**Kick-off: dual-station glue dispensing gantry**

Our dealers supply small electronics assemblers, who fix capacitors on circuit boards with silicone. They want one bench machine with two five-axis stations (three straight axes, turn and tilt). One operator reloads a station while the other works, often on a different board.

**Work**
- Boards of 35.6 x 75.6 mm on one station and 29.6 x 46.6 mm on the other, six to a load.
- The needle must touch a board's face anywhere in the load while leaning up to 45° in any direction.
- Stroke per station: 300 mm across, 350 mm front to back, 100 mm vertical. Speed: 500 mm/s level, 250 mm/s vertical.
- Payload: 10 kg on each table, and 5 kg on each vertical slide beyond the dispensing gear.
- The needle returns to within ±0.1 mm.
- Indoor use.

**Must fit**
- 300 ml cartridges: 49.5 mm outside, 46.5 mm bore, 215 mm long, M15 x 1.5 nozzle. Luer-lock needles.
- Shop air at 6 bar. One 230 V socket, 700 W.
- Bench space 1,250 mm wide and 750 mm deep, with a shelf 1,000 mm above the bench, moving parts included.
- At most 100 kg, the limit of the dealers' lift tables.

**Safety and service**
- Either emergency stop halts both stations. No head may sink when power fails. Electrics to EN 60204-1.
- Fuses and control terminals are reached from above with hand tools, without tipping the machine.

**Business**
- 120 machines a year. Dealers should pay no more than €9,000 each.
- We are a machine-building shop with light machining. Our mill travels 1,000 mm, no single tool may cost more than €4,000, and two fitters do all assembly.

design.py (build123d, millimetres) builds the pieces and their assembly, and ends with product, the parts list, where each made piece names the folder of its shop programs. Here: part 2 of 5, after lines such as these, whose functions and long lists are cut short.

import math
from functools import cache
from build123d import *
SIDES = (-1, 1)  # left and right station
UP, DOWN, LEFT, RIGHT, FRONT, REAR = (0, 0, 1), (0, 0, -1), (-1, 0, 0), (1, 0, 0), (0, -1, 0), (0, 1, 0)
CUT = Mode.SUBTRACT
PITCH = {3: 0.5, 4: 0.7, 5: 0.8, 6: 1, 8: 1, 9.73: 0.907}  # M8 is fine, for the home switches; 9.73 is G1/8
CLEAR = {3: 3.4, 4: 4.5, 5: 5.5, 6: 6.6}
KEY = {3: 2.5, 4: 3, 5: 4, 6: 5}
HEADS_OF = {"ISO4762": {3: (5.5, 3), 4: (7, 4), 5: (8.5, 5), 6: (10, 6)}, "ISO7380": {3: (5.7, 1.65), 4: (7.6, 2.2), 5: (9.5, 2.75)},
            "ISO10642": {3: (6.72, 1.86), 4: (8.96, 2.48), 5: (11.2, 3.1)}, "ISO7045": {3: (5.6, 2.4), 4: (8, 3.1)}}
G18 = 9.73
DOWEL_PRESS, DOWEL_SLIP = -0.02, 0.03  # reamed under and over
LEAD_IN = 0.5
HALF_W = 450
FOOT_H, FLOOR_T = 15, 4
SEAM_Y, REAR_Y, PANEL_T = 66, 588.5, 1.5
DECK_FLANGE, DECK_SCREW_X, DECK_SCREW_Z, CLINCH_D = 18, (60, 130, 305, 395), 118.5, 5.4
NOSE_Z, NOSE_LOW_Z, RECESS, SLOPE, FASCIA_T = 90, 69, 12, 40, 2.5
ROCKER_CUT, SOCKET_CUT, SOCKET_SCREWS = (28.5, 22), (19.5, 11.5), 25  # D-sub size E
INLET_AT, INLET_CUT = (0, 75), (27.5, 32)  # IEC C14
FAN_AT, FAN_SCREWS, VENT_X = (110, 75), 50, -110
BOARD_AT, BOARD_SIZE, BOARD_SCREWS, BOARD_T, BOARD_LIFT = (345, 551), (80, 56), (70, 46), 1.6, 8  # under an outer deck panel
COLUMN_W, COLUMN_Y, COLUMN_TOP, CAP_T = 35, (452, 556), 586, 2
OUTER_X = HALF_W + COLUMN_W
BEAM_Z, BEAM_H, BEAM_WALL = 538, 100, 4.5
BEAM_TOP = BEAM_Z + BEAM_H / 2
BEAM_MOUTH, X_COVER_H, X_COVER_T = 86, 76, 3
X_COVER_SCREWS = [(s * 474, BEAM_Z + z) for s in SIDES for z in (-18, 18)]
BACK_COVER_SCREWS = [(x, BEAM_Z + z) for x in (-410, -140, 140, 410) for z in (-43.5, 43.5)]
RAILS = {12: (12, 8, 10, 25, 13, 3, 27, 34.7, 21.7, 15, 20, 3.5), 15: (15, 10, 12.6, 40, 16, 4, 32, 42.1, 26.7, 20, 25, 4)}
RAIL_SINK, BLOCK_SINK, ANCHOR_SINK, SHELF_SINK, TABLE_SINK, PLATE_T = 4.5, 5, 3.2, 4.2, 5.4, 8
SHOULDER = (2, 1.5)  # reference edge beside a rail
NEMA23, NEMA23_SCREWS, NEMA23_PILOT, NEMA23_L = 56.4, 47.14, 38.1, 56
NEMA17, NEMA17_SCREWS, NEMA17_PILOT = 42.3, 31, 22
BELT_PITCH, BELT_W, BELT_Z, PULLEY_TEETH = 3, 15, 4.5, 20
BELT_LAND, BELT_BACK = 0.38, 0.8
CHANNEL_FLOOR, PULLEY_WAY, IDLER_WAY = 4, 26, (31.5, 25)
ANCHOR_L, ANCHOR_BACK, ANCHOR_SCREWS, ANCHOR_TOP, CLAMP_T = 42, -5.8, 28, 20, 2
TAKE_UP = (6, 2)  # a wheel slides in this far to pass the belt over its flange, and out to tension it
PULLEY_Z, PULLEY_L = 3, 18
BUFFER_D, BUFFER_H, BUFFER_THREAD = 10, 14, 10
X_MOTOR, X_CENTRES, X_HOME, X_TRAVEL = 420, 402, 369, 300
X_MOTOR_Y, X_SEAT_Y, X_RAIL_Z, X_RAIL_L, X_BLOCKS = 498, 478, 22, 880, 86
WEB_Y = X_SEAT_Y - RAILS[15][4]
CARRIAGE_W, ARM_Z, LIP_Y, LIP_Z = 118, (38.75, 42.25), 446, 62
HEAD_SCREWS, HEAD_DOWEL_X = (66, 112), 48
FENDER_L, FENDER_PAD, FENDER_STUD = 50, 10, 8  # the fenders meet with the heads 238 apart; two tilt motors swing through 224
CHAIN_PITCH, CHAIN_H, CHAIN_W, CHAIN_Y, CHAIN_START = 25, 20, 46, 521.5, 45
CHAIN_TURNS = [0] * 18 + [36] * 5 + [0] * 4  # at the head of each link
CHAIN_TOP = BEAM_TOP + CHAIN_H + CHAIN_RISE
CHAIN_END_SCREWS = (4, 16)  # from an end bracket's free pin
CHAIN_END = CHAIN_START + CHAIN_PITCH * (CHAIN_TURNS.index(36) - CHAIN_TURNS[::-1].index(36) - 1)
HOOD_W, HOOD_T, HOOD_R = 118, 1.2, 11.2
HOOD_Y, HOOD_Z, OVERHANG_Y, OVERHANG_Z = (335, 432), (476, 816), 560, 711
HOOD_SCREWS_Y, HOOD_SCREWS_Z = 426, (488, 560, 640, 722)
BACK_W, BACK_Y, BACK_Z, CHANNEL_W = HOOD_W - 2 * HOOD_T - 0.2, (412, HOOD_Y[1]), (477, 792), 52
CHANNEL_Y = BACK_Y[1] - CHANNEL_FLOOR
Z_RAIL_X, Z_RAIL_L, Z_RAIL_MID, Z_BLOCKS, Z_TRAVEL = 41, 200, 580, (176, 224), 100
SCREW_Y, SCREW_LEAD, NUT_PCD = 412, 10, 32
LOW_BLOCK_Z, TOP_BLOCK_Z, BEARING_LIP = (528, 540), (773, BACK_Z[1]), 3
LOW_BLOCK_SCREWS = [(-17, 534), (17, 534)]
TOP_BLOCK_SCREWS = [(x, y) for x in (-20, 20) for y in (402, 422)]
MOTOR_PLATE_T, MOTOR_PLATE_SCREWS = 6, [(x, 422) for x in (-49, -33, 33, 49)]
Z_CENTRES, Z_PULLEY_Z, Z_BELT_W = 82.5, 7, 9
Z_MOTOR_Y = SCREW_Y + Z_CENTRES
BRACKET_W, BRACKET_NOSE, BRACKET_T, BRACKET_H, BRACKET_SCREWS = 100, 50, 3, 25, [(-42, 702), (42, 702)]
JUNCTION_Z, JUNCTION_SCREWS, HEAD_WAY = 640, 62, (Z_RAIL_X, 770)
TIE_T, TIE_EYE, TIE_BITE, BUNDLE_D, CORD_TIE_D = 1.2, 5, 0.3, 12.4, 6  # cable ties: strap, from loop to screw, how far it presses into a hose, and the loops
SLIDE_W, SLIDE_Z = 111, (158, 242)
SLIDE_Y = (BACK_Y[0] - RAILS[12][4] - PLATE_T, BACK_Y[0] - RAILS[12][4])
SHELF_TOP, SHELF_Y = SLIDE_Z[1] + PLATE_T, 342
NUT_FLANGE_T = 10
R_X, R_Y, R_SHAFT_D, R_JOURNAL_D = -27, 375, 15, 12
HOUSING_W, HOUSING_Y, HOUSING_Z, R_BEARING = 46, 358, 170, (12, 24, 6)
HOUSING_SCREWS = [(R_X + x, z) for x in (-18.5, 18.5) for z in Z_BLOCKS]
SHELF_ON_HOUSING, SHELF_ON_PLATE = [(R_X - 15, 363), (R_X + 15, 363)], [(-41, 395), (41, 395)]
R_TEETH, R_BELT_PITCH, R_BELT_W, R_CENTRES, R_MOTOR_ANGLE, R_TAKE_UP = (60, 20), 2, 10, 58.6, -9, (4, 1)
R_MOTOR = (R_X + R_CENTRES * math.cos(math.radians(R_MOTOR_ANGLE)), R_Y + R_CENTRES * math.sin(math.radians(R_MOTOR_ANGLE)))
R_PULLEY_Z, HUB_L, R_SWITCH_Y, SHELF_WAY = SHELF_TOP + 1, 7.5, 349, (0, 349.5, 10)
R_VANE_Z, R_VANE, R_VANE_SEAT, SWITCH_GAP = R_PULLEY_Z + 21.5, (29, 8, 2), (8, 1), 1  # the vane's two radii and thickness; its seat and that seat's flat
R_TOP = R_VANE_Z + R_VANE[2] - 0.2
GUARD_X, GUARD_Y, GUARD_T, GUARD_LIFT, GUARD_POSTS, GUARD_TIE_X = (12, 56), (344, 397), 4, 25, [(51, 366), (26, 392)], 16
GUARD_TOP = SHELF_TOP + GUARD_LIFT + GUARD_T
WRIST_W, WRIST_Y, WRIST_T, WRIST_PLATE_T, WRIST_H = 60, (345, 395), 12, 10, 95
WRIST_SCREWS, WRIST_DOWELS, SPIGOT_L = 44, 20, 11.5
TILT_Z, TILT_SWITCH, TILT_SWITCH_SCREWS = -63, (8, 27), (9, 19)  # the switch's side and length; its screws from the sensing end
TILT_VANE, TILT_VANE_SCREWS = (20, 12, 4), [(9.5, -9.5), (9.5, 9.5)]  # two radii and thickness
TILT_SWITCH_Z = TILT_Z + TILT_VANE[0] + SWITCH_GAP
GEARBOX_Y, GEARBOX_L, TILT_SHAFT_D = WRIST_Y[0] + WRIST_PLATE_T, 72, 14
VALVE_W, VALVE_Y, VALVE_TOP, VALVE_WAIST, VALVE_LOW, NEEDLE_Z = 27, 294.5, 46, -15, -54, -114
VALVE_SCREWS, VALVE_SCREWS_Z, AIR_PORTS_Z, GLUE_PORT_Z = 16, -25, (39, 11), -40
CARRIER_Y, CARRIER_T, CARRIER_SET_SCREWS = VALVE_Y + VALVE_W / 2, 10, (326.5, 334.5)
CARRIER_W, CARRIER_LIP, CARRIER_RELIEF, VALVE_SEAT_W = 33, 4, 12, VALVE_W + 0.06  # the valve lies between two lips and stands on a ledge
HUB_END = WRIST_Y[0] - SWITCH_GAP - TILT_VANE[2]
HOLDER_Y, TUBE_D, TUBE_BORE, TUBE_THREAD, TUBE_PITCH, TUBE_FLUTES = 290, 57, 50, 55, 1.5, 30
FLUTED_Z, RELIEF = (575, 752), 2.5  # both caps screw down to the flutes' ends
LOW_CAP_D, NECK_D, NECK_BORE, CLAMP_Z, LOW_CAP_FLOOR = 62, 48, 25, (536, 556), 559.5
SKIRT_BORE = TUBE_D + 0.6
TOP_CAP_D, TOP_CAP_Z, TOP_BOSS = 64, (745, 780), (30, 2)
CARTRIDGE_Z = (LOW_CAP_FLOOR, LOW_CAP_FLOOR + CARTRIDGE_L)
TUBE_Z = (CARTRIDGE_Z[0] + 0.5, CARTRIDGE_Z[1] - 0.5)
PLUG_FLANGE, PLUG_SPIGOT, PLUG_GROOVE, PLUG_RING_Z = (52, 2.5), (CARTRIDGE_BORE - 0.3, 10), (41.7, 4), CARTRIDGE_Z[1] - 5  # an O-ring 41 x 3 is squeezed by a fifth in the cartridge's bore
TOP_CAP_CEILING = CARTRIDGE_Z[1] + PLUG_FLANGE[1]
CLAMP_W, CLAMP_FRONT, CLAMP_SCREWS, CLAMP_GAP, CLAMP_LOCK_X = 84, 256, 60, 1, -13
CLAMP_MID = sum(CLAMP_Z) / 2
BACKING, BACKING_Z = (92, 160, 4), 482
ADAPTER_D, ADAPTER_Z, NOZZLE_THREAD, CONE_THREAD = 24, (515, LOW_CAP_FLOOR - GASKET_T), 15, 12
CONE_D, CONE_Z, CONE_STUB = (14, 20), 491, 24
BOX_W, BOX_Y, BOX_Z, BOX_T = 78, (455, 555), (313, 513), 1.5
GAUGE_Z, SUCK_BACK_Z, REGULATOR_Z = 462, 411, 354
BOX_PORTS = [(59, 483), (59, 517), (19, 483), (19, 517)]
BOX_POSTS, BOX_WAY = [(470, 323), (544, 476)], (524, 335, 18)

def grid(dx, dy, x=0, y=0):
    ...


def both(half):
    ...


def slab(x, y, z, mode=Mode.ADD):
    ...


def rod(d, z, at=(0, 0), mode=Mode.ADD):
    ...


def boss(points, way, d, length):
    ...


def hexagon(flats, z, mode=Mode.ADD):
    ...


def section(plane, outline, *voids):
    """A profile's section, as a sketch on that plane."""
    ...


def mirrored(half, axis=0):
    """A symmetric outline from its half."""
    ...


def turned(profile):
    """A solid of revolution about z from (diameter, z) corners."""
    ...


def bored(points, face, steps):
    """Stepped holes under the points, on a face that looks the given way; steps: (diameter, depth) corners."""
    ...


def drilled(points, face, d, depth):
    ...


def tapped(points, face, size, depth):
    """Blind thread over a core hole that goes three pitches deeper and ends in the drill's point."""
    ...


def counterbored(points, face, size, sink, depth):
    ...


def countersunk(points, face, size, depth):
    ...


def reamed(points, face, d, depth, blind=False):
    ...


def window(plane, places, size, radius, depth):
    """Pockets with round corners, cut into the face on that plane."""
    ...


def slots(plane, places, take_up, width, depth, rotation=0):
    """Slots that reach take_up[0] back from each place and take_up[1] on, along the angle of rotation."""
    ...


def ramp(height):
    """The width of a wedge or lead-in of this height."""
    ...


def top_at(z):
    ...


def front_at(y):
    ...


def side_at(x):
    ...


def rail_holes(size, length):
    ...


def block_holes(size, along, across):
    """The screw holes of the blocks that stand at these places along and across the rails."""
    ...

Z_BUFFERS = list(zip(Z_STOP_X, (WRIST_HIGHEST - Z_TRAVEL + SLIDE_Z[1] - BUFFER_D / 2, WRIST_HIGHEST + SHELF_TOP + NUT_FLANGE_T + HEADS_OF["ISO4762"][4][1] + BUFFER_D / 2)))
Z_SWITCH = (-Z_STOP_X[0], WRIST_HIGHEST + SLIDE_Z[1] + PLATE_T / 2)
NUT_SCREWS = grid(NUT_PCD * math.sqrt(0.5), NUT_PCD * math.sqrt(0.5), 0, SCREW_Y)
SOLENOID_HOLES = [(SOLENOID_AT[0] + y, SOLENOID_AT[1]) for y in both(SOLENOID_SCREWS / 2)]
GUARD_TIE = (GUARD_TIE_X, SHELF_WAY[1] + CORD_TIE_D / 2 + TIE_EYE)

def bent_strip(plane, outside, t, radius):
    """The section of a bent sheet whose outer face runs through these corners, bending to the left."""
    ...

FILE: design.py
def make_beam_front_cover():
    with BuildPart() as cover:
        slab(both(OUTER_X), (COLUMN_Y[0] - X_COVER_T, COLUMN_Y[0]), (BEAM_Z - X_COVER_H / 2, BEAM_Z + X_COVER_H / 2))
        fillet(cover.edges().filter_by(Axis.Y), 2)
        drilled([(x, COLUMN_Y[0], z) for x, z in X_COVER_SCREWS], REAR, CLEAR[4], X_COVER_T)
    return cover.part


def make_beam_rear_cover():
    with BuildPart() as cover:
        slab(both(HALF_W), (COLUMN_Y[1], COLUMN_Y[1] + CAP_T), (BEAM_TOP - BEAM_H, BEAM_TOP))
        fillet(cover.edges().filter_by(Axis.Y), 2)
        drilled([(x, COLUMN_Y[1], z) for x, z in BACK_COVER_SCREWS], FRONT, CLEAR[4], CAP_T)
        window(front_at(COLUMN_Y[1]), [(s * (X_MOTOR + 8 * k), BEAM_Z) for s in SIDES for k in range(-3, 3)], (4.5, 52), 2, CAP_T)  # air for the motors
    return cover.part


def make_x_carriage():
    face, (a, b) = WEB_Y - PLATE_T, ARM_Z
    half = [(WEB_Y, 0), (WEB_Y, b), (LIP_Y, b), (LIP_Y, LIP_Z), (BACK_Y[1], LIP_Z), (BACK_Y[1], a), (face, a), (face, 0)]
    with BuildPart() as carriage:
        extrude(section(side_at(-CARRIAGE_W / 2), [(y, BEAM_Z + z) for y, z in mirrored(half, axis=1)]), amount=CARRIAGE_W, dir=RIGHT)
        counterbored([(x, face, BEAM_Z + z) for x, z in block_holes(15, both(X_BLOCKS / 2), both(X_RAIL_Z))], FRONT, 3, BLOCK_SINK, PLATE_T)
        counterbored([(x, face, BEAM_Z) for x in both(ANCHOR_SCREWS / 2)], FRONT, 3, BLOCK_SINK, PLATE_T)
        drilled([(x, BACK_Y[1], z) for x, z in grid(*HEAD_SCREWS, 0, BEAM_Z)], FRONT, CLEAR[5], LIP_Y - BACK_Y[1])
        reamed([(x, BACK_Y[1], BEAM_Z + HEAD_SCREWS[1] / 2) for x in both(HEAD_DOWEL_X)], FRONT, 4 + DOWEL_SLIP, LIP_Y - BACK_Y[1])
        for s in SIDES:  # for the fender, on the side toward the other head
            tapped([(s * CARRIAGE_W / 2, WEB_Y - PLATE_T / 2, BEAM_Z)], (s, 0, 0), 4, FENDER_STUD + 1.5)
    return carriage.part


def make_chain_bracket():
    y0, end = BACK_Y[1], CHAIN_Y + CHAIN_W / 2
    with BuildPart() as bracket:
        extrude(bent_strip(side_at(-BRACKET_W / 2), [(y0, CHAIN_TOP + BRACKET_H), (y0, CHAIN_TOP), (end, CHAIN_TOP)], BRACKET_T, BRACKET_T), amount=BRACKET_W, dir=RIGHT)
        drilled([(x, y0, z) for x, z in BRACKET_SCREWS], FRONT, CLEAR[4], BRACKET_T)
        drilled([(s * (CHAIN_END - X_HOME + x), CHAIN_Y, CHAIN_TOP) for s in SIDES for x in CHAIN_END_SCREWS], DOWN, 3, BRACKET_T)
        window(top_at(CHAIN_TOP + BRACKET_T), [(0, 468)], (54, 50), 6, BRACKET_T)  # cables pass up to the motor
        for s in SIDES:
            extrude(section(top_at(CHAIN_TOP), [(s * BRACKET_W / 2, 455), (s * BRACKET_W / 2, end), (s * BRACKET_NOSE / 2, end)]), amount=BRACKET_T, dir=UP, mode=CUT)
    return bracket.part


# Head

def make_z_back_plate():
    half, (y0, y1), seat_x = BACK_W / 2, BACK_Y, Z_RAIL_X + RAILS[12][0] / 2
    shoulder = [(seat_x + SHOULDER[0], y0), (seat_x + SHOULDER[0], y0 - SHOULDER[1]), (seat_x, y0 - SHOULDER[1]), (seat_x, y0)]
    outline = mirrored([(0, y1), (half, y1), (half, y0), *shoulder, (CHANNEL_W / 2, y0), (CHANNEL_W / 2, CHANNEL_Y), (0, CHANNEL_Y)])
    behind = lambda points: [(x, y1, z) for x, z in points]
    with BuildPart() as plate:
        extrude(section(top_at(BACK_Z[0]), outline), amount=BACK_Z[1] - BACK_Z[0], dir=UP)
        tapped([(x, y0, Z_RAIL_MID + z) for x in both(Z_RAIL_X) for z in rail_holes(12, Z_RAIL_L)], FRONT, 3, 5.5)
        tapped(behind(grid(*HEAD_SCREWS, 0, BEAM_Z)), REAR, 5, 12.5)
        reamed(behind([(x, BEAM_Z + HEAD_SCREWS[1] / 2) for x in both(HEAD_DOWEL_X)]), REAR, 4 + DOWEL_PRESS, 7, blind=True)
        tapped(behind(BRACKET_SCREWS), REAR, 4, 9.5)
        tapped(behind([(x, JUNCTION_Z) for x in both(JUNCTION_SCREWS / 2)]), REAR, 3, 6)
        drilled(behind(LOW_BLOCK_SCREWS), REAR, CLEAR[4], CHANNEL_FLOOR)
        countersunk(behind(Z_BUFFERS), REAR, 4, CHANNEL_FLOOR)
        drilled(behind([Z_SWITCH]), REAR, 8, CHANNEL_FLOOR)
        drilled(behind([HEAD_WAY]), REAR, 8, y1 - y0)
        tapped([(x, y, BACK_Z[1]) for x, y in MOTOR_PLATE_SCREWS], UP, 5, 11.5)
        for s in SIDES:
            tapped([(s * half, HOOD_SCREWS_Y, z) for z in HOOD_SCREWS_Z], (s, 0, 0), 3, 7.5)
    return plate.part


def make_z_motor_plate():
    z0, top, motor = BACK_Z[1], BACK_Z[1] + MOTOR_PLATE_T, NEMA23 / 2 + 4
    with BuildPart() as plate:
        with BuildSketch(top_at(z0)) as outline:
            Polygon(*mirrored([(0, 394), (56, 394), (56, BACK_Y[1]), (motor, BACK_Y[1] + 30), (motor, Z_MOTOR_Y + motor), (0, Z_MOTOR_Y + motor)]), align=None)
            fillet([v for v in outline.vertices() if v.X], 7)
        extrude(amount=MOTOR_PLATE_T)
        slots(top_at(top), [(0, Z_MOTOR_Y)], TAKE_UP, NEMA23_PILOT + 0.4, MOTOR_PLATE_T, 90)
        drilled([(0, SCREW_Y, top)], UP, 22, MOTOR_PLATE_T)  # its rim keeps the bearings down
        slots(top_at(top), grid(NEMA23_SCREWS, NEMA23_SCREWS, 0, Z_MOTOR_Y), TAKE_UP, CLEAR[5], MOTOR_PLATE_T, 90)  # the motor slides to tension its belt
        drilled([(x, y, top) for x, y in MOTOR_PLATE_SCREWS], UP, CLEAR[5], MOTOR_PLATE_T)
        drilled([(x, y, top) for x, y in TOP_BLOCK_SCREWS], UP, CLEAR[4], MOTOR_PLATE_T)
    return plate.part


def bearing_seat(at, d, depth, through):
    """A seat with a lead-in, down to a lip that touches the outer ring only."""
    bored([at], UP, [(d + 2 * LEAD_IN, 0), (d, LEAD_IN), (d, depth), (d - 3, depth), (d - 3, through)])


def make_z_top_block():
    z0, z1 = TOP_BLOCK_Z
    with BuildPart() as block:
        slab(both(CHANNEL_W / 2 - 0.1), (395, CHANNEL_Y), TOP_BLOCK_Z)
        chamfer(block.edges().filter_by(Axis.Z), 1)
        bearing_seat((0, SCREW_Y, z1), 26, z1 - z0 - BEARING_LIP, z1 - z0)  # two 6000
        tapped([(x, y, z1) for x, y in TOP_BLOCK_SCREWS], UP, 4, 11.5)
    return block.part


def make_z_low_block():
    z0, z1 = LOW_BLOCK_Z
    with BuildPart() as block:
        slab(both(CHANNEL_W / 2 - 0.1), (SLIDE_Y[1] + 2, CHANNEL_Y), LOW_BLOCK_Z)
        chamfer(block.edges().filter_by(Axis.Z), 1)
        bearing_seat((0, SCREW_Y, z1), 16, 6, z1 - z0)  # 688, floating
        tapped([(x, CHANNEL_Y, z) for x, z in LOW_BLOCK_SCREWS], REAR, 4, 9.5)
    return block.part


def make_z_slide_plate():
    with BuildPart() as plate:
        slab(both(SLIDE_W / 2), SLIDE_Y, SLIDE_Z)
        chamfer(plate.edges().filter_by(Axis.Y), 1)
        counterbored([(x, SLIDE_Y[0], z) for z, x in block_holes(12, Z_BLOCKS, both(Z_RAIL_X))], FRONT, 3, BLOCK_SINK, PLATE_T)
        drilled([(x, SLIDE_Y[0], z) for x, z in HOUSING_SCREWS], FRONT, 4, PLATE_T)
        tapped([(x, y, SLIDE_Z[1]) for x, y in SHELF_ON_PLATE], UP, 4, 9.5)
    return plate.part


def make_z_shelf():
    half, tongue, top = SLIDE_W / 2, CHANNEL_W / 2 - 0.7, SHELF_TOP
    on = lambda points: [(x, y, top) for x, y in points]
    with BuildPart() as shelf:
        with BuildSketch(top_at(SLIDE_Z[1])) as outline:
            Polygon(*mirrored([(0, SHELF_Y), (half, SHELF_Y), (half, SLIDE_Y[1] + 2), (tongue, SLIDE_Y[1] + 2), (tongue, CHANNEL_Y - 1), (0, CHANNEL_Y - 1)]), align=None)
            fillet([v for v in outline.vertices() if v.X and v.Y < SCREW_Y], 6.5)
        extrude(amount=PLATE_T)
        slots(top_at(top), grid(NEMA17_SCREWS, NEMA17_SCREWS, *R_MOTOR), R_TAKE_UP, CLEAR[3], PLATE_T, R_MOTOR_ANGLE)  # the motor slides to tension its belt
        slots(top_at(top), [R_MOTOR], R_TAKE_UP, NEMA17_PILOT + 0.4, PLATE_T, R_MOTOR_ANGLE)
        drilled(on(GUARD_POSTS), UP, 3, PLATE_T)
        drilled(on([(R_X, R_Y)]), UP, R_BEARING[1] - 3, PLATE_T)  # its rim keeps the upper bearing down
        drilled(on([(0, SCREW_Y)]), UP, 24.5, PLATE_T)
        drilled(on(NUT_SCREWS), UP, 4, PLATE_T)
        drilled(on([(R_X, R_SWITCH_Y)]), UP, 8, PLATE_T)
        drilled(on([SHELF_WAY[:2]]), UP, SHELF_WAY[2], PLATE_T)  # cables
        counterbored(on(SHELF_ON_HOUSING + SHELF_ON_PLATE), UP, 4, SHELF_SINK, PLATE_T)
    return shelf.part


def make_belt_guard():  # keeps the spiral cord off belt and pinion
    with BuildPart() as guard:
        slab(GUARD_X, GUARD_Y, (GUARD_TOP - GUARD_T, GUARD_TOP))
        fillet(guard.edges().filter_by(Axis.Z), 4)
        drilled([(x, y, GUARD_TOP) for x, y in GUARD_POSTS], UP, CLEAR[3], GUARD_T)
        drilled([(*GUARD_TIE, GUARD_TOP)], UP, 3, GUARD_T)
    return guard.part


def make_r_housing():
    top = SLIDE_Z[1]
    with BuildPart() as housing:
        slab((R_X - HOUSING_W / 2, R_X + HOUSING_W / 2), (HOUSING_Y, SLIDE_Y[0]), (HOUSING_Z, top))
        chamfer(housing.edges().filter_by(Axis.Z), 1)
        bearing_seat((R_X, R_Y, top), R_BEARING[1], top - HOUSING_Z - BEARING_LIP, top - HOUSING_Z)
        tapped([(x, y, top) for x, y in SHELF_ON_HOUSING], UP, 4, 9.5)
        drilled([(x, HOUSING_Y, z) for x, z in HOUSING_SCREWS], FRONT, CLEAR[4], SLIDE_Y[0] - HOUSING_Y)
    return housing.part


R_SHOULDER = HOUSING_Z + BEARING_LIP
SPACER_L = SLIDE_Z[1] - R_SHOULDER - 2 * R_BEARING[2]
SPACER_D, R_SLEEVE_D = (R_BEARING[1] - 4, R_BEARING[1] - 0.2), (R_JOURNAL_D + 0.5, 15.5)  # between the outer rings, and between the inner rings
R_PRELOAD = 0.1  # the sleeve is shorter than the spacer, to suit its pair of bearings, and the lock nut preloads them back to back
R_SLEEVE_L, R_NUT_Z = SPACER_L - R_PRELOAD, SLIDE_Z[1] - R_PRELOAD


def spacer_tube(bore, outside, length):
    return turned([(bore, 0), (outside - 0.6, 0), (outside, 0.3), (outside, length - 0.3), (outside - 0.6, length), (bore, length)])


def make_r_spacer():
    return spacer_tube(*SPACER_D, SPACER_L)


def make_r_sleeve():
    return spacer_tube(*R_SLEEVE_D, R_SLEEVE_L)


R_SEAT_D, R_THREAD_Z, SPIGOT_D, FLAT, SPIGOT_FLAT, SPIGOT_THREAD, VANE_THREAD = 10, (SLIDE_Z[1] - 0.5, SHELF_TOP), 12, 0.5, (-9.5, -2.5), 11.5, 8


def make_r_shaft():
    low, spigot, seat_d, vane_d = -SPIGOT_L, SPIGOT_D - 0.02, R_SEAT_D - 0.02, R_VANE_SEAT[0] - 0.2
    tight, ring = R_JOURNAL_D + 0.01, R_SHOULDER + R_BEARING[2]  # m5 for the lower bearing; the upper slides on h6, and the nut clamps both through the sleeve
    with BuildPart() as shaft:
        add(turned([(0, low), (spigot - 1, low), (spigot, low + 0.5), (spigot, 0), (R_SHAFT_D, 0), (R_SHAFT_D, R_SHOULDER), (tight, R_SHOULDER), (tight, ring), (R_JOURNAL_D, ring + 1),
                    (R_JOURNAL_D, R_THREAD_Z[1] - 0.7), (R_JOURNAL_D - 1.4, R_THREAD_Z[1]), (seat_d, R_THREAD_Z[1]), (seat_d, R_VANE_Z - 0.3), (seat_d - 0.6, R_VANE_Z),
                    (vane_d, R_VANE_Z), (vane_d, R_TOP - 0.3), (vane_d - 0.6, R_TOP), (0, R_TOP)]))
        tapped([(0, 0, low)], DOWN, 6, SPIGOT_THREAD)
        tapped([(0, 0, R_TOP)], UP, 4, VANE_THREAD)
        slab(both(5), (-9, R_VANE_SEAT[1] - vane_d / 2), (R_VANE_Z, R_TOP), CUT)  # clocks the vane
        slab(both(5), (-9, FLAT - R_SEAT_D / 2), (R_PULLEY_Z, R_PULLEY_Z + HUB_L), CUT)  # flats for the set screws
        slab(both(5), (SPIGOT_D / 2 - FLAT, 9), SPIGOT_FLAT, CUT)
    return shaft.part


def half_vane(large, small):
    """It covers its home switch over one half of a turn, so the switch always tells on which side of zero the axis stands."""
    with BuildSketch() as vane:
        Circle(large)
        Rectangle(large, 2 * large, align=(Align.MAX, Align.CENTER), mode=CUT)
        Circle(small)
        fillet([v for v in vane.vertices() if abs(v.X) < 0.01], 1)
    return vane.sketch


def make_r_vane():
    (large, small, t), (d, flat) = R_VANE, R_VANE_SEAT
    with BuildPart() as vane:
        extrude(half_vane(large, small), amount=t)
        with BuildSketch():
            Circle(d / 2)
            with Locations((0, d / 2)):
                Rectangle(d, 2 * flat, mode=CUT)
        extrude(amount=t, mode=CUT)
    return vane.part


def make_tilt_vane():
    large, small, t = TILT_VANE
    with BuildPart() as vane:
        extrude(half_vane(large, small), amount=t)
        drilled([(0, 0, t)], UP, TILT_SHAFT_D + 0.3, t)
        countersunk([(x, y, t) for x, y in TILT_VANE_SCREWS], UP, 3, t)
    return vane.part


def make_wrist_block():
    y = WRIST_Y[0] + WRIST_PLATE_T / 2
    with BuildPart() as block:
        slab(both(WRIST_W / 2), WRIST_Y, (-WRIST_T, 0))
        chamfer(block.edges().filter_by(Axis.Z), 1)
        reamed([(0, R_Y, 0)], UP, SPIGOT_D, WRIST_T)
        counterbored([(x, y, 0) for x in both(WRIST_SCREWS / 2)], UP, 4, SHELF_SINK, WRIST_T)
        reamed([(x, y, 0) for x in both(WRIST_DOWELS / 2)], UP, 4 + DOWEL_SLIP, WRIST_T)
        drilled([(0, WRIST_Y[1], -WRIST_T / 2)], REAR, 5, WRIST_Y[1] - R_Y - 3)
    return block.part


def make_wrist_plate():
    y0, y = WRIST_Y[0], WRIST_Y[0] + WRIST_PLATE_T / 2
    with BuildPart() as plate:
        slab(both(WRIST_W / 2), (y0, GEARBOX_Y), (-WRIST_H, -WRIST_T))
        chamfer(plate.edges().filter_by(Axis.Y).group_by(Axis.Z)[0], 1.5)
        drilled([(0, y0, TILT_Z)], FRONT, NEMA23_PILOT + 0.1, WRIST_PLATE_T)
        countersunk([(x, y0, z) for x, z in grid(NEMA23_SCREWS, NEMA23_SCREWS, 0, TILT_Z)], FRONT, 4, WRIST_PLATE_T)
        drilled([(0, y0, TILT_SWITCH_Z + z) for z in TILT_SWITCH_SCREWS], FRONT, 3, WRIST_PLATE_T)
        tapped([(x, y, -WRIST_T) for x in both(WRIST_SCREWS / 2)], UP, 4, 10)
        reamed([(x, y, -WRIST_T) for x in both(WRIST_DOWELS / 2)], UP, 4 + DOWEL_PRESS, 5, blind=True)
    return plate.part


def make_valve_carrier():
    back, front, half = CARRIER_Y + CARRIER_T, CARRIER_Y - CARRIER_LIP, VALVE_SEAT_W / 2
    channel = mirrored([(0, CARRIER_Y), (half, CARRIER_Y), (half, front + 1), (half + ramp(1), front), (0, front)])
    with BuildPart() as carrier:
        slab(both(CARRIER_W / 2), (front, back), (VALVE_LOW - CARRIER_LIP, VALVE_TOP))
        chamfer(carrier.edges().filter_by(Axis.Y), 1)
        slab(both(VALVE_W / 2), (back, HUB_END), both(VALVE_W / 2))  # hub
        chamfer(carrier.edges().filter_by(Axis.Y).group_by(Axis.Y)[-1], 2)
        extrude(section(top_at(VALVE_LOW), channel), amount=VALVE_TOP - VALVE_LOW, dir=UP, mode=CUT)
        slab(both(CARRIER_W / 2), (front, CARRIER_Y), (VALVE_LOW, VALVE_LOW + CARRIER_RELIEF), CUT)  # leaves the ledge without round corners
        reamed([(0, HUB_END, 0)], REAR, TILT_SHAFT_D, HUB_END - CARRIER_Y)
        tapped([(x, HUB_END, z) for x, z in TILT_VANE_SCREWS], REAR, 3, 7)
        drilled([(x, back, VALVE_SCREWS_Z) for x in both(VALVE_SCREWS / 2)], REAR, 3, CARRIER_T)
        drilled([(-VALVE_W / 2, y, 0) for y in CARRIER_SET_SCREWS], LEFT, 5, VALVE_W / 2 - 4)
    return carrier.part


def make_hood():
    half, (y0, y1), (z0, z1) = HOOD_W / 2, HOOD_Y, HOOD_Z
    with BuildPart() as hood:
        extrude(bent_strip(top_at(z0), [(-half, OVERHANG_Y), (-half, y0), (half, y0), (half, OVERHANG_Y)], HOOD_T, HOOD_R - HOOD_T), amount=z1 - z0, dir=UP)
        slab(both(half), (y1, OVERHANG_Y), (z0, OVERHANG_Z), CUT)
        drilled([(half, HOOD_SCREWS_Y, z) for z in HOOD_SCREWS_Z], RIGHT, CLEAR[3], HOOD_W)
        drilled([(x, y0, CLAMP_MID) for x in both(CLAMP_SCREWS / 2)], FRONT, CLEAR[5], HOOD_T)
    return hood.part


def make_hood_lid():
    half = HOOD_W / 2 - HOOD_T
    with BuildPart() as lid:
        extrude(bent_strip(side_at(-half), [(OVERHANG_Y, OVERHANG_Z), (OVERHANG_Y, HOOD_Z[1]), (HOOD_Y[0] + HOOD_T, HOOD_Z[1])], HOOD_T, HOOD_T), amount=2 * half, dir=RIGHT)
        fillet(lid.edges().filter_by(Axis.Z).group_by(Axis.Y)[0], HOOD_R - HOOD_T)
        window(front_at(OVERHANG_Y - HOOD_T), [(8 * k, 762) for k in range(-4, 5)], (4.5, 52), 2, HOOD_T)  # air for the motor
    return lid.part


def make_backing_plate():  # spreads a pull on the cartridge holder over the hood's front
    width, height, t = BACKING
    y = HOOD_Y[0] + HOOD_T
    with BuildPart() as plate:
        slab(both(width / 2), (y, y + t), (BACKING_Z, BACKING_Z + height))
        fillet(plate.edges().filter_by(Axis.Y), 4)
        countersunk([(x, y + t, CLAMP_MID) for x in both(CLAMP_SCREWS / 2)], REAR, 5, t)
    return plate.part


# Cartridge holder, about its own axis

def make_holder_saddle():
    back = HOOD_Y[0] - HOLDER_Y
    with BuildPart() as saddle:
        slab(both(CLAMP_W / 2), (CLAMP_GAP / 2, back), CLAMP_Z)
        chamfer(saddle.edges().filter_by(Axis.Z), 1)
        rod(NECK_D, CLAMP_Z, mode=CUT)
        tapped([(x, back, CLAMP_MID) for x in both(CLAMP_SCREWS / 2)], REAR, 5, 13.5)
        tapped([(x, CLAMP_GAP / 2, CLAMP_MID) for x in both(CLAMP_SCREWS / 2)], FRONT, 5, 13)
    return saddle.part


STRAP_SINK = 15


def make_holder_strap():
    front = CLAMP_FRONT - HOLDER_Y
    with BuildPart() as strap:
        slab(both(CLAMP_W / 2), (front, -CLAMP_GAP / 2), CLAMP_Z)
        fillet(strap.edges().filter_by(Axis.Z).group_by(Axis.Y)[0], 6)
        rod(NECK_D, CLAMP_Z, mode=CUT)
        counterbored([(x, front, CLAMP_MID) for x in both(CLAMP_SCREWS / 2)], FRONT, 5, STRAP_SINK, -front)
        drilled([(CLAMP_LOCK_X, front, CLAMP_MID)], FRONT, 6, -front - 15)
    return strap.part


TUBE_RELIEF_D, CAP_RELIEF_D = TUBE_THREAD - 2.2, TUBE_THREAD + 0.4

def make_holder_tube():
    (z0, z1), (f0, f1), d = TUBE_Z, FLUTED_Z, TUBE_THREAD
    with BuildPart() as tube:
        with BuildSketch(top_at(f0)):
            Circle(TUBE_D / 2)
            with PolarLocations(TUBE_D / 2 + 2.4, TUBE_FLUTES):
                Circle(3, mode=CUT)
        extrude(amount=f1 - f0)
        add(turned([(0, z0), (d - 1.6, z0), (d, z0 + 0.8), (d, f0 - RELIEF), (TUBE_RELIEF_D, f0 - RELIEF), (TUBE_RELIEF_D, f1 + RELIEF), (d, f1 + RELIEF), (d, z1 - 0.8), (d - 1.6, z1), (0, z1)]))
        rod(TUBE_BORE, TUBE_Z, mode=CUT)
    return tube.part


LOW_CAP_THREAD_Z, TOP_CAP_THREAD_Z = (LOW_CAP_FLOOR + 3, FLUTED_Z[0]), (FLUTED_Z[1], TOP_CAP_CEILING - 3)


def make_holder_low_cap():
    (z0, z1), (t0, t1) = CLAMP_Z, LOW_CAP_THREAD_Z
    return turned([(NECK_BORE, z0), (NECK_D - 1, z0), (NECK_D, z0 + 0.5), (NECK_D, z1), (LOW_CAP_D - 1, z1), (LOW_CAP_D, z1 + 0.5), (LOW_CAP_D, t1 - 1), (LOW_CAP_D - 2, t1), (TUBE_THREAD, t1),
                   (TUBE_THREAD, t0), (CAP_RELIEF_D, t0), (CAP_RELIEF_D, LOW_CAP_FLOOR), (NECK_BORE, LOW_CAP_FLOOR)])


def make_holder_top_cap():  # a ring nut that only keeps the plug in: it squeezes no seal, and goes on by hand
    (z0, z1), (t0, t1), bore = TOP_CAP_Z, TOP_CAP_THREAD_Z, TOP_BOSS[0] + 0.4
    return turned([(SKIRT_BORE, z0), (TOP_CAP_D - 1, z0), (TOP_CAP_D, z0 + 0.5), (TOP_CAP_D, z1 - 1), (TOP_CAP_D - 2, z1), (bore, z1), (bore, TOP_CAP_CEILING),
                   (CAP_RELIEF_D, TOP_CAP_CEILING), (CAP_RELIEF_D, t1), (TUBE_THREAD, t1), (TUBE_THREAD, t0), (SKIRT_BORE, t0)])


PLUG_Z, PLUG_PORT = (CARTRIDGE_Z[1] - PLUG_SPIGOT[1], TOP_CAP_Z[1] + TOP_BOSS[1]), 8


def make_holder_plug():  # its boss shows through the cap
    (z0, z1), rim, d, flange, (groove, width) = PLUG_Z, CARTRIDGE_Z[1], PLUG_SPIGOT[0], PLUG_FLANGE[0], PLUG_GROOVE
    g0, g1 = PLUG_RING_Z - width / 2, PLUG_RING_Z + width / 2
    return turned([(8.8, z0), (d - 2, z0), (d, z0 + 1.5), (d, g0), (groove, g0), (groove, g1), (d, g1), (d, rim), (flange, rim), (flange, TOP_CAP_CEILING), (TOP_BOSS[0], TOP_CAP_CEILING),
                   (TOP_BOSS[0], z1 - 0.5), (TOP_BOSS[0] - 1, z1), (G18, z1), (G18, z1 - PLUG_PORT), (8.8, z1 - PLUG_PORT)])


ADAPTER_THREADS, TAP_ROOM = (15, 25.1), 2.6  # depth for the cartridge's M15 x 1.5 nozzle; the cone's thread is tapped through into that bore


def make_outlet_adapter():  # its top draws the gasket against the cartridge's shoulder
    (z0, z1), (top, low) = ADAPTER_Z, ADAPTER_THREADS
    return turned([(CONE_THREAD, z0), (ADAPTER_D - 2, z0), (ADAPTER_D, z0 + 1), (ADAPTER_D, z1 - 1), (ADAPTER_D - 2, z1), (NOZZLE_THREAD, z1), (NOZZLE_THREAD, z1 - top), (NOZZLE_THREAD - 1.5, z1 - top),
                   (NOZZLE_THREAD - 1.5, z1 - top - TAP_ROOM), (CONE_THREAD, z0 + low)])


CONE_BORE, CONE_PORT = 6, 7.5


def make_outlet_cone():
    z0, z1 = CONE_Z, ADAPTER_Z[0]
    top = z1 + CONE_STUB
    return turned([(G18, z0), (CONE_D[0], z0), (CONE_D[1], z1 - 4), (CONE_D[1], z1), (CONE_THREAD - 2.2, z1), (CONE_THREAD - 2.2, z1 + RELIEF), (CONE_THREAD, z1 + RELIEF), (CONE_THREAD, top - 0.8),
                   (CONE_THREAD - 1.6, top), (CONE_BORE, top), (CONE_BORE, z0 + CONE_PORT + 3.5), (8.8, z0 + CONE_PORT + 3), (8.8, z0 + CONE_PORT), (G18, z0 + CONE_PORT)])


# Air boxes

def air_box_shell(side):
    (y0, y1), (z0, z1), t = BOX_Y, BOX_Z, BOX_T
    rim, zone = BOX_W - t, 2 * t
    with BuildPart() as box:
        extrude(bent_strip(top_at(z0 + zone), [(rim, y1), (0, y1), (0, y0), (rim, y0)], t, t), amount=z1 - z0 - 2 * zone, dir=UP)
        extrude(bent_strip(front_at(y0 + zone), [(rim, z1), (0, z1), (0, z0), (rim, z0)], t, t), amount=y1 - y0 - 2 * zone, dir=REAR)
        for y in (y0, y1 - t):  # front and back close over top and bottom
            slab((zone + t, rim), (y, y + t), BOX_Z)
        for z in (z0, z1 - t):
            slab((zone + t, rim), (y0 + t + 0.3, y1 - t - 0.3), (z, z + t))
        for z, d in ((GAUGE_Z, 40.5), (SUCK_BACK_Z, 12.5), (REGULATOR_Z, 30.5)):
            drilled([(BOX_W / 2, y0, z)], FRONT, d, t)
        drilled([(x, y, z1) for x, y in BOX_PORTS], UP, 12.2, t)
        drilled([(0, y, z) for y, z in BOX_POSTS], LEFT, CLEAR[4], t)
        drilled([(0, y, z) for y, z in SOLENOID_HOLES], LEFT, CLEAR[3], t)
        drilled([(0, *BOX_WAY[:2])], LEFT, BOX_WAY[2] + 1, t)
        if side < 0:
            mirror(about=Plane.YZ, mode=Mode.REPLACE)
    return box.part


def make_air_box_left():
    return air_box_shell(-1)


def make_air_box_right():
    return air_box_shell(1)


def make_air_box_lid():
    with BuildPart() as lid:
        slab(both(BOX_T / 2), BOX_Y, BOX_Z)
        fillet(lid.edges().filter_by(Axis.X), 1)
        drilled([(BOX_T / 2, y, z) for y, z in BOX_POSTS], RIGHT, CLEAR[4], BOX_T)
    return lid.part


def make_output_board():  # switches the solenoid valve and the Z brake
    with BuildPart() as board:
        with BuildSketch():
            Rectangle(*BOARD_SIZE)
            with GridLocations(*BOARD_SCREWS, 2, 2):
                Circle(1.6, mode=CUT)
        extrude(amount=BOARD_T)
    return board.part


# Standard parts

@cache
def make_screw(name):
    """Origin under the head (on it, if countersunk or a set screw); the shank points to -z."""
    kind, size = name.split()
    d, length = map(int, size[1:].split("x"))
    head, high = HEADS_OF.get(kind, {}).get(d, (d, 0))
    shank = [(0, -length), (d - 1.4 * PITCH[d], -length), (d, 0.7 * PITCH[d] - length)]
    crown = {"ISO4762": [(d, 0), (head, 0), (head, 0.9 * high), (head - 0.2 * high, high)], "ISO7380": [(d, 0), (head, 0), (head, 0.2 * high), (0.8 * head, 0.7 * high), (0.5 * head, high)],
             "ISO7045": [(d, 0), (head, 0), (head, 0.45 * high), (0.85 * head, 0.8 * high), (0.55 * head, high)], "ISO10642": [(d, -high), (head, 0)], "ISO4026": [(d, 0)]}[kind]
    top = crown[-1][1]
    with BuildPart() as screw:
        add(turned(shank + crown + [(0, top)]))
        if kind == "ISO7045":
            slab(both(0.25 * head), both(0.4), (0.3 * top, top), CUT)
            slab(both(0.4), both(0.25 * head), (0.3 * top, top), CUT)
        else:
            hexagon({"ISO4762": KEY[d], "ISO4026": d / 2}.get(kind, KEY[d] - (0.5 if d < 5 else 1)), (top - 0.45 * d, top), CUT)
    return screw.part


@cache
def make_nut(d, flats, height):
    with BuildPart() as nut:
        hexagon(flats, (0, height))
        rod(d, (0, height), mode=CUT)
    return nut.part


@cache
def make_ring(bore, outside, height):
    return turned([(bore, 0), (outside, 0), (outside, height), (bore, height)])


def make_bearing_ring(size, inner):
    bore, outside, width = size
    split = bore + 0.32 * (outside - bore)
    return make_ring(bore, split, width) if inner else make_ring(split + 0.5, outside, width)


def make_lock_nut(d, outside, nose):  # the nose bears on the inner ring alone
    with BuildPart() as nut:
        add(turned([(d, 0), (nose, 0), (nose, 0.8), (outside, 0.8), (outside, 6), (d, 6)]))
        with Locations((0, 0, 4.5)), PolarLocations(outside / 2, 4):
            Box(3, 3, 3, mode=CUT)
    return nut.part


def make_nylon_nut():
    with BuildPart() as nut:
        add(make_nut(4, 7, 3.2))
        add(turned([(4, 3.2), (6.6, 3.2), (5.6, 5), (4, 5)]))
    return nut.part


def make_clinch_nut():
    return turned([(4, -0.9), (CLINCH_D, -0.9), (CLINCH_D, 0), (7.9, 0), (7.9, 2), (4, 2)])


def make_dowel(d, length):
    return turned([(0, 0), (d - 0.6, 0), (d, 0.5), (d, length - 0.5), (d - 0.6, length), (0, length)])


def make_standoff(d, flats, length, stud):
    with BuildPart() as post:
        hexagon(flats, (0, length))
        rod(d, (-stud, 0))
        rod(d, (length - min(length - 1.5, 10), length), mode=CUT)
    return post.part


def make_foot():
    return turned([(5.3, 0), (30, 0), (25, -FOOT_H), (11, -FOOT_H), (11, -FOOT_SEAT), (5.3, -FOOT_SEAT)])


FOOT_SEAT = 4.2


def rail_section(size, length, play):
    w, h, n = RAILS[size][0] / 2 + play, RAILS[size][1], RAILS[size][2] / 2 + play
    with BuildPart() as bar:
        extrude(section(side_at(-length / 2), mirrored([(0, -play), (w, -play), (w, 0.45 * h), (n, 0.58 * h), (n, 0.68 * h), (w, 0.8 * h), (w, h + play), (0, h + play)])), amount=length, dir=RIGHT)
    return bar.part


def make_rail(size, length):
    with BuildPart() as rail:
        add(rail_section(size, length, 0))
        bored([(x, 0, RAILS[size][1]) for x in rail_holes(size, length)], UP, [(6, 0), (6, RAIL_SINK), (3.5, RAIL_SINK), (3.5, RAILS[size][1])])
    return rail.part


@cache
def make_rail_block(size):
    top, gap, width, length, steel, along, across, deep = RAILS[size][4:]
    with BuildPart() as block:
        slab(both(steel / 2), both(width / 2), (gap, top))
        slab(both(length / 2), both(width / 2 - 0.4), (gap, top - 0.5))  # end caps with wipers
        add(rail_section(size, length, 0.15), mode=CUT)
        drilled([(x, y, top) for x, y in grid(along, across)], UP, 3, deep)
    return block.part


def motor_body(side, corner, z):
    with BuildPart() as body:
        slab(both(side / 2), both(side / 2), z)
        chamfer(body.edges().filter_by(Axis.Z), corner)
    return body.part


MOTOR_FLANGE, MOTOR_SOCKET = 5, (NEMA23 / 2 + 6, 0, -48.5)


@cache
def make_motor_23():
    with BuildPart() as motor:
        add(motor_body(NEMA23, 4, (-NEMA23_L, 0)))
        with Locations((0, 0, -MOTOR_FLANGE)), PolarLocations(NEMA23_SCREWS * math.sqrt(0.5), 4, 45):  # room for the screws
            Cylinder(4.8, NEMA23_L, align=(Align.CENTER, Align.CENTER, Align.MAX), mode=CUT)
            Box(20, 9.6, NEMA23_L, align=(Align.MIN, Align.CENTER, Align.MAX), mode=CUT)
        rod(NEMA23_PILOT, (0, 1.6))
        rod(8.2, (-MOTOR_FLANGE, 1.6), mode=CUT)
        drilled([(x, y, 0) for x, y in grid(NEMA23_SCREWS, NEMA23_SCREWS)], UP, 5.1, MOTOR_FLANGE)
        slab((NEMA23 / 2, MOTOR_SOCKET[0]), both(8), (-53, -44))  # keyed six-way socket
    return motor.part


R_GEAR_L, R_MOTOR_L, R_SOCKET = 42, 40, (7, (-16, -2), 9)  # the socket's reach, its sides and its height


def make_motor_17():
    (reach, sides, high), low = R_SOCKET, -R_GEAR_L - R_MOTOR_L
    with BuildPart() as motor:
        add(motor_body(NEMA17, 4.5, (-8, 0)))
        rod(42, (-R_GEAR_L, -8))
        add(motor_body(NEMA17, 4.5, (low, -R_GEAR_L)))
        rod(NEMA17_PILOT, (0, 2))
        rod(8.2, (-5, 2), mode=CUT)
        drilled([(x, y, 0) for x, y in grid(NEMA17_SCREWS, NEMA17_SCREWS)], UP, 3, 6)
        slab((-NEMA17 / 2 - reach, -NEMA17 / 2), sides, (low, low + high))  # keyed socket for the cord and the home switch
    return motor.part


@cache
def make_motor_shaft(d, length, flat=15):
    with BuildPart() as shaft:
        rod(d, (-4.9, length))
        slab((d / 2 - FLAT, d), both(d), (length - flat, length), CUT)
    return shaft.part


BRAKE_D, BRAKE_L = 46, 25


def make_brake():
    return turned([(0, 0), (BRAKE_D, 0), (BRAKE_D, -4), (BRAKE_D - 4, -4), (BRAKE_D - 4, -6.5), (BRAKE_D, -6.5), (BRAKE_D, -BRAKE_L), (12, -BRAKE_L), (12, -20), (0, -20)])


def make_tilt_gearbox():
    with BuildPart() as gearbox:
        add(motor_body(57, 4, (-8, 0)))
        rod(56, (-50, -8))
        add(motor_body(57, 5, (-GEARBOX_L, -50)))
        rod(NEMA23_PILOT, (0, 3))
        rod(TILT_SHAFT_D + 0.2, (-5, 3), mode=CUT)
        drilled([(x, y, 0) for x, y in grid(NEMA23_SCREWS, NEMA23_SCREWS)], UP, 4, 8)
        for face in (LEFT, RIGHT):  # ports to the clamp of the motor's shaft
            drilled([(face[0] * 28.5, 0, -61)], face, 11, 2)
    return gearbox.part


def make_tilt_motor():
    with BuildPart() as motor:
        add(motor_body(NEMA23, 8, (-GEARBOX_L - 46, -GEARBOX_L)))
        slab((-NEMA23 / 2 - 9, -NEMA23 / 2), both(10), (-GEARBOX_L - 46, -GEARBOX_L - 32))  # keyed socket; its screw-locked plug comes from the front and grips the cable
    return motor.part


def make_tilt_motor_cap():
    return motor_body(NEMA23, 6, (-GEARBOX_L - NEMA23_L, -GEARBOX_L - 46))


def toothed_wheel(teeth, pitch, z, rim, phase=0):
    """Teeth between two flanges; a groove lies at the angle phase."""
    r, k = teeth * pitch / (2 * math.pi) - BELT_LAND * pitch / 3, pitch / 3
    with BuildPart() as wheel:
        with BuildSketch(top_at(z[0] + rim)):
            Circle(r)
            with PolarLocations(r - 0.3 * k, teeth, phase):
                Circle(k, mode=CUT)
        extrude(amount=z[1] - z[0] - 2 * rim)
        rod(2 * r + 4.6, (z[0], z[0] + rim))
        rod(2 * r + 4.6, (z[1] - rim, z[1]))
    return wheel.part


@cache
def make_pulley(length):
    with BuildPart() as pulley:
        add(toothed_wheel(PULLEY_TEETH, BELT_PITCH, (0, length), 1))
        rod(8, (0, length), mode=CUT)
        drilled([(12, 0, length / 2)], RIGHT, 3, 9)
    return pulley.part


def make_idler_wheel():
    with BuildPart() as wheel:
        add(toothed_wheel(PULLEY_TEETH, BELT_PITCH, (0.25, PULLEY_L - 0.25), 0.75))
        rod(9.2, (0, PULLEY_L), mode=CUT)
    return wheel.part


R_PULLEY_L = HUB_L + R_BELT_W + 3.7


def make_hub_pulley(teeth, bore, hub, screw, phase):
    with BuildPart() as pulley:
        add(toothed_wheel(teeth, R_BELT_PITCH, (HUB_L, R_PULLEY_L), 1.2, phase))
        rod(hub, (0, HUB_L))
        rod(bore, (0, R_PULLEY_L), mode=CUT)
        drilled([(hub / 2, 0, HUB_L / 2)], RIGHT, screw, hub / 2 - 1)
    return pulley.part


def belt_layout(teeth, pitch, centres):
    """Pitch radii, the runs' slope and their length."""
    r1, r2 = (n * pitch / (2 * math.pi) for n in teeth)
    slope = math.asin((r1 - r2) / centres)
    return r1, r2, slope, centres * math.cos(slope)


def tooth_angles(teeth, pitch, centres):
    """The angle at which a tooth of the belt lies on each pulley."""
    r1, r2, slope, run = belt_layout(teeth, pitch, centres)
    return math.degrees(math.pi / 2 - slope + pitch / 2 / r1), math.degrees(math.pi / 2 - slope - (pitch / 2 - run % pitch) / r2)


def make_belt(teeth, pitch, centres, width):
    """Round pulley 1 at the origin and pulley 2 at x = centres."""
    r1, r2, a, run = belt_layout(teeth, pitch, centres)
    wrap, k = r2 * (math.pi - 2 * a), pitch / 3

    def point(s, h):
        if s < run:
            return (r1 + h) * math.sin(a) + s * math.cos(a), (r1 + h) * math.cos(a) - s * math.sin(a)
        if s < run + wrap:
            t = math.pi / 2 - a - (s - run) / r2
            return centres + (r2 + h) * math.cos(t), (r2 + h) * math.sin(t)
        if s < 2 * run + wrap:
            s -= run + wrap
            return centres + (r2 + h) * math.sin(a) - s * math.cos(a), -(r2 + h) * math.cos(a) - s * math.sin(a)
        t = a - math.pi / 2 - (s - 2 * run - wrap) / r1
        return (r1 + h) * math.cos(t), (r1 + h) * math.sin(t)

    count = round((2 * run + wrap + r1 * (math.pi + 2 * a)) / pitch)
    tooth = [(-0.9, 0), (-0.45, 1.15), (0.45, 1.15), (0.9, 0)]
    inside = [point((n + 0.5) * pitch + u * k, -(BELT_LAND + deep) * k) for n in range(count) for u, deep in tooth]
    (x1, y1), (x2, y2) = point(0, BELT_BACK * k), point(run, BELT_BACK * k)
    with BuildPart() as belt:
        with BuildLine() as back:
            Line((x1, y1), (x2, y2))
            ThreePointArc((x2, y2), (centres + r2 + BELT_BACK * k, 0), (x2, -y2))
            Line((x2, -y2), (x1, -y1))
            ThreePointArc((x1, -y1), (-r1 - BELT_BACK * k, 0), (x1, y1))
        extrude(Face(back.wire(), [Wire.make_polygon(inside)]), amount=width, dir=UP)
    return belt.part


SCREW_THREAD_Z, SCREW_LOCK_Z, SCREW_TOP = (LOW_BLOCK_Z[1], TOP_BLOCK_Z[0] + BEARING_LIP), (BACK_Z[1] - 0.5, BACK_Z[1] + Z_PULLEY_Z), BACK_Z[1] + 21


def make_ball_screw():
    z0, z1 = SCREW_THREAD_Z
    with BuildPart() as screw:
        add(turned([(0, z0 - 10), (7, z0 - 10), (8, z0 - 9.5), (8, z0), (10, z0), (12, z0 + 1), (12, z1), (10, z1), (10, SCREW_LOCK_Z[1]), (8, SCREW_LOCK_Z[1]), (8, SCREW_TOP - 0.5), (7, SCREW_TOP), (0, SCREW_TOP)]))
        slab((4 - FLAT, 6), both(4), (SCREW_LOCK_Z[1] + 2, SCREW_TOP), CUT)
    return screw.part


def make_ball_nut():
    with BuildPart() as nut:
        rod(40, (0, NUT_FLANGE_T))
        slab(both(20), both(15), (0, NUT_FLANGE_T), Mode.INTERSECT)
        rod(24, (-30, 0))
        rod(12.4, (-30, NUT_FLANGE_T), mode=CUT)
        drilled([(x, y - SCREW_Y, NUT_FLANGE_T) for x, y in NUT_SCREWS], UP, CLEAR[4], NUT_FLANGE_T)
    return nut.part


def make_buffer():  # a tapped steel post in a polyurethane sleeve
    return turned([(4, 0), (BUFFER_D, 0), (BUFFER_D, BUFFER_H - 0.5), (BUFFER_D - 1, BUFFER_H), (0, BUFFER_H), (0, BUFFER_THREAD), (4, BUFFER_THREAD)])


SWITCH_L = 40


def make_home_switch():  # senses at z = 0, its lead leaves at the far end
    return turned([(0, 0), (7.4, 0), (8, 0.3), (8, SWITCH_L - 5), (6.8, SWITCH_L - 5), (6.8, SWITCH_L), (0, SWITCH_L)])


def make_flat_switch():  # senses at z = 0, and lies on y = 0
    side, length = TILT_SWITCH
    with BuildPart() as switch:
        slab(both(side / 2), (-side, 0), (0, length))
        drilled([(0, -side, z) for z in TILT_SWITCH_SCREWS], FRONT, 3.2, side)
    return switch.part


def make_fender_pad():
    return turned([(0, -FENDER_STUD), (4, -FENDER_STUD), (4, 0), (10, 0), (10, FENDER_PAD - 1), (8, FENDER_PAD), (0, FENDER_PAD)])


GLAND_H = 13


def make_gland():
    with BuildPart() as gland:
        hexagon(11, (0, 3))
        hexagon(11, (4, GLAND_H - 2))
        rod(8, (-6, GLAND_H))
        rod(5, (-6, GLAND_H), mode=CUT)
    return gland.part


def make_tie(loop, width, eye=False):  # round a bundle that runs along z; its eye lies on a wall below
    wall = -loop / 2 - TIE_T
    with BuildPart() as tie:
        rod(loop + 2 * TIE_T, both(width / 2))
        slab((0, loop / 2 + 1), (wall, wall + 4.5), both(width / 2 + 0.8))  # lock
        if eye:
            slab((0, loop / 2 + TIE_EYE), (wall, wall + TIE_T), both(width / 2 + 0.8))
            boss([(loop / 2 + TIE_EYE, wall, 0)], REAR, 7.5, TIE_T)
            drilled([(loop / 2 + TIE_EYE, wall, 0)], FRONT, CLEAR[3], TIE_T)
        rod(loop, both(width), mode=CUT)
    return tie.part


def chain_pins():
    """The pins of the right chain, from the beam's middle out, round the bend and back to the head."""
    pins, angle = [(CHAIN_START, BEAM_TOP + CHAIN_H / 2)], 0
    for turn in CHAIN_TURNS:
        angle += math.radians(turn)
        pins.append((pins[-1][0] + CHAIN_PITCH * math.cos(angle), pins[-1][1] + CHAIN_PITCH * math.sin(angle)))
    return pins


CHAIN_WALL, CHAIN_BAR, CHAIN_PIN = 3, 2.5, 6


def make_chain():
    pins, half = chain_pins()[1:-1], CHAIN_H / 2
    links = [Pos(*a) * Rot(0, 0, math.degrees(math.atan2(b[1] - a[1], b[0] - a[0]))) for a, b in zip(pins, pins[1:])]
    outside = front_at(CHAIN_W / 2)
    with BuildSketch(outside) as cheek:
        with Locations(*[link * Pos(CHAIN_PITCH / 2, 0) for link in links]):
            SlotCenterToCenter(CHAIN_PITCH, CHAIN_H)
        with Locations(pins[0], pins[-1]):
            Circle(CHAIN_PIN / 2 + 0.05, mode=CUT)
    with BuildSketch(outside) as joints:
        with Locations(*pins[1:-1]):
            Circle(half - 1.2)
            Circle(CHAIN_PIN / 2, mode=CUT)
    with BuildSketch(outside) as eyes:
        with Locations(pins[0], pins[-1]):
            Circle(half + 0.5)
    with BuildSketch(outside) as bars:
        with Locations(*[link * Pos(CHAIN_PITCH / 2, s * (half - CHAIN_BAR / 2)) for link in links for s in SIDES]):
            Rectangle(14, CHAIN_BAR)
    with BuildPart() as chain:
        extrude(cheek.sketch, amount=CHAIN_WALL, dir=FRONT)
        extrude(joints.sketch, amount=0.8, dir=FRONT, mode=CUT)
        extrude(eyes.sketch, amount=CHAIN_WALL / 2, dir=FRONT, mode=CUT)
        mirror(about=Plane.XZ)
        extrude(bars.sketch.moved(Pos(0, -CHAIN_WALL, 0)), amount=CHAIN_W - 2 * CHAIN_WALL, dir=FRONT)
    return chain.part


def make_chain_end():  # the chain's last eyes snap over its two pins
    half, inside = CHAIN_H / 2, CHAIN_W / 2 - CHAIN_WALL
    with BuildPart() as end:
        with BuildSketch(front_at(CHAIN_W / 2)):
            with Locations((CHAIN_PITCH / 2, 0)):
                SlotCenterToCenter(CHAIN_PITCH, CHAIN_H)
        extrude(amount=CHAIN_WALL)
        drilled([(CHAIN_PITCH, inside, 0)], FRONT, CHAIN_H + 1, CHAIN_WALL / 2)
        boss([(CHAIN_PITCH, inside, 0)], REAR, CHAIN_PIN, CHAIN_WALL / 2)
        mirror(about=Plane.XZ)
        slab((-2, CHAIN_PITCH - 3), both(inside), (-half, CHAIN_BAR - half))
        for y in (-17.5, -10.5, -3.5, 3.5, 10.5, 17.5):  # comb for the cable ties
            slab((-8, -2), (y - 1.5, y + 1.5), (-half, CHAIN_BAR - half))
            slab((-9.5, -8), (y - 2.5, y + 2.5), (-half, CHAIN_BAR - half))
        countersunk([(x, 0, CHAIN_BAR - half) for x in CHAIN_END_SCREWS], UP, 3, CHAIN_BAR)
    return end.part


def make_push_button():
    with BuildPart() as button:
        add(turned([(0, 2.5), (16.6, 2.5), (16.6, 1), (17.6, 1), (17.6, 2.2), (22, 2.2), (25, 0.6), (25, 0), (22, 0), (22, -16), (19, -16), (19, -30), (0, -30)]))
        for x in (-5.5, 0, 5.5):
            slab((x - 0.25, x + 0.25), both(1.4), (-37, -30))
    return button.part


def make_stop_body():
    with BuildPart() as body:
        add(turned([(13.4, 5), (21, 5), (23, 3.5), (23, 0), (16, 0), (16, -9.5), (15, -9.5), (15, -28), (0, -28), (0, 0), (13.4, 0)]))
        for x, y in grid(7, 7):
            slab((x - 1.4, x + 1.4), (y - 0.25, y + 0.25), (-34, -28))
    return body.part


def make_stop_head():
    with BuildPart() as head:
        rod(30, (9, 21))
        fillet(head.edges().group_by(Axis.Z)[-1], 4.5)
        rod(13.2, (0, 9))
        with BuildSketch(top_at(21)):  # arrows that show the way to turn
            for angle in (0, 120, 240):
                SlotArc(CenterArc((0, 0), 8, angle, 70), 1.4)
        extrude(amount=-0.5, mode=CUT)
    return head.part


def snap_body(size, depth, panel):
    """A body that passes a cut-out, with a barb on each end behind the panel."""
    w, h = size[0] / 2 - 0.1, size[1] / 2 - 0.1
    with BuildPart() as body:
        slab(both(w), both(h), (-depth, 0))
        fillet(body.edges().filter_by(Axis.Z), 1.6)
        extrude(section(front_at(4), mirrored([(0, -panel), (w + 0.6, -panel), (w, -panel - 5), (0, -panel - 5)])), amount=8, dir=FRONT)
    return body.part


def make_rocker_body():
    with BuildPart() as body:
        slab(both(15.5), both(12.5), (0, 2.2))
        fillet(body.edges().filter_by(Axis.Z), 1.5)
        add(snap_body(ROCKER_CUT, 17, FASCIA_T))
        slab(both(11.2), both(8.7), (-2, 2.2), CUT)
        for x, y in grid(12, 11):
            slab((x - 0.4, x + 0.4), (y - 3.15, y + 3.15), (-26, -17))
    return body.part


def make_rocker():
    with BuildPart() as rocker:
        extrude(section(front_at(8.5), [(-11, -2), (11, -2), (11, 2.8), (0, 3.2), (-11, 6)]), amount=17, dir=FRONT)
    return rocker.part


def d_shape(width, height, z):
    with BuildPart() as shape:
        with BuildSketch(top_at(z[0])) as outline:
            Trapezoid(width, height, 80, rotation=180)
            fillet(outline.vertices(), 2.2)
        extrude(amount=z[1] - z[0])
    return shape.part


def make_socket_shell():
    with BuildPart() as shell:
        slab(both(15.4), both(6.25), (0, 1))
        fillet(shell.edges().filter_by(Axis.Z), 1.5)
        add(d_shape(17.4, 8.2, (1, 7)))
        add(d_shape(19, 10.6, (-9, 0)))
        add(d_shape(15.8, 6.8, (1, 7)), mode=CUT)
        drilled([(x, 0, 1) for x in both(SOCKET_SCREWS / 2)], UP, 3.2, 1)
    return shell.part


def make_socket_insert():
    with BuildPart() as insert:
        add(d_shape(15.7, 6.7, (1, 7.1)))
        drilled([(2.77 * (k - (n - 1) / 2), y, 7.1) for n, y in ((5, 1.42), (4, -1.42)) for k in range(n)], UP, 1.3, 4)
    return insert.part


def make_inlet():
    with BuildPart() as inlet:
        slab(both(15.5), both(18), (0, 3))
        add(snap_body(INLET_CUT, 24, PANEL_T))
        window(top_at(3), [(0, 5)], (24, 16.5), 2, 18)
        window(top_at(3), [(0, -10.5)], (22, 7), 1, 1)  # fuse drawer
        for x, y in ((-7, 3), (7, 3), (0, 7)):
            slab((x - 1, x + 1), (y - 2, y + 2), (-15, -2))
            slab((x - 0.4, x + 0.4), (y - 3, y + 3), (-32, -24))
    return inlet.part


FAN_T = 25


def make_fan():
    with BuildPart() as fan:
        slab(both(30), both(30), (0, FAN_T))
        fillet(fan.edges().filter_by(Axis.Z), 4)
        rod(57, (0, FAN_T), mode=CUT)
        rod(31, (0, FAN_T - 1))
        with Locations((0, 0, 1.5)), PolarLocations(22, 3):
            Box(16, 3, 3)
        with Locations((0, 0, 14)), PolarLocations(21, 7):
            Box(13, 14, 1, rotation=(50, 0, 0))
        drilled([(x, y, FAN_T) for x, y in grid(FAN_SCREWS, FAN_SCREWS)], UP, 4.3, FAN_T)
    return fan.part
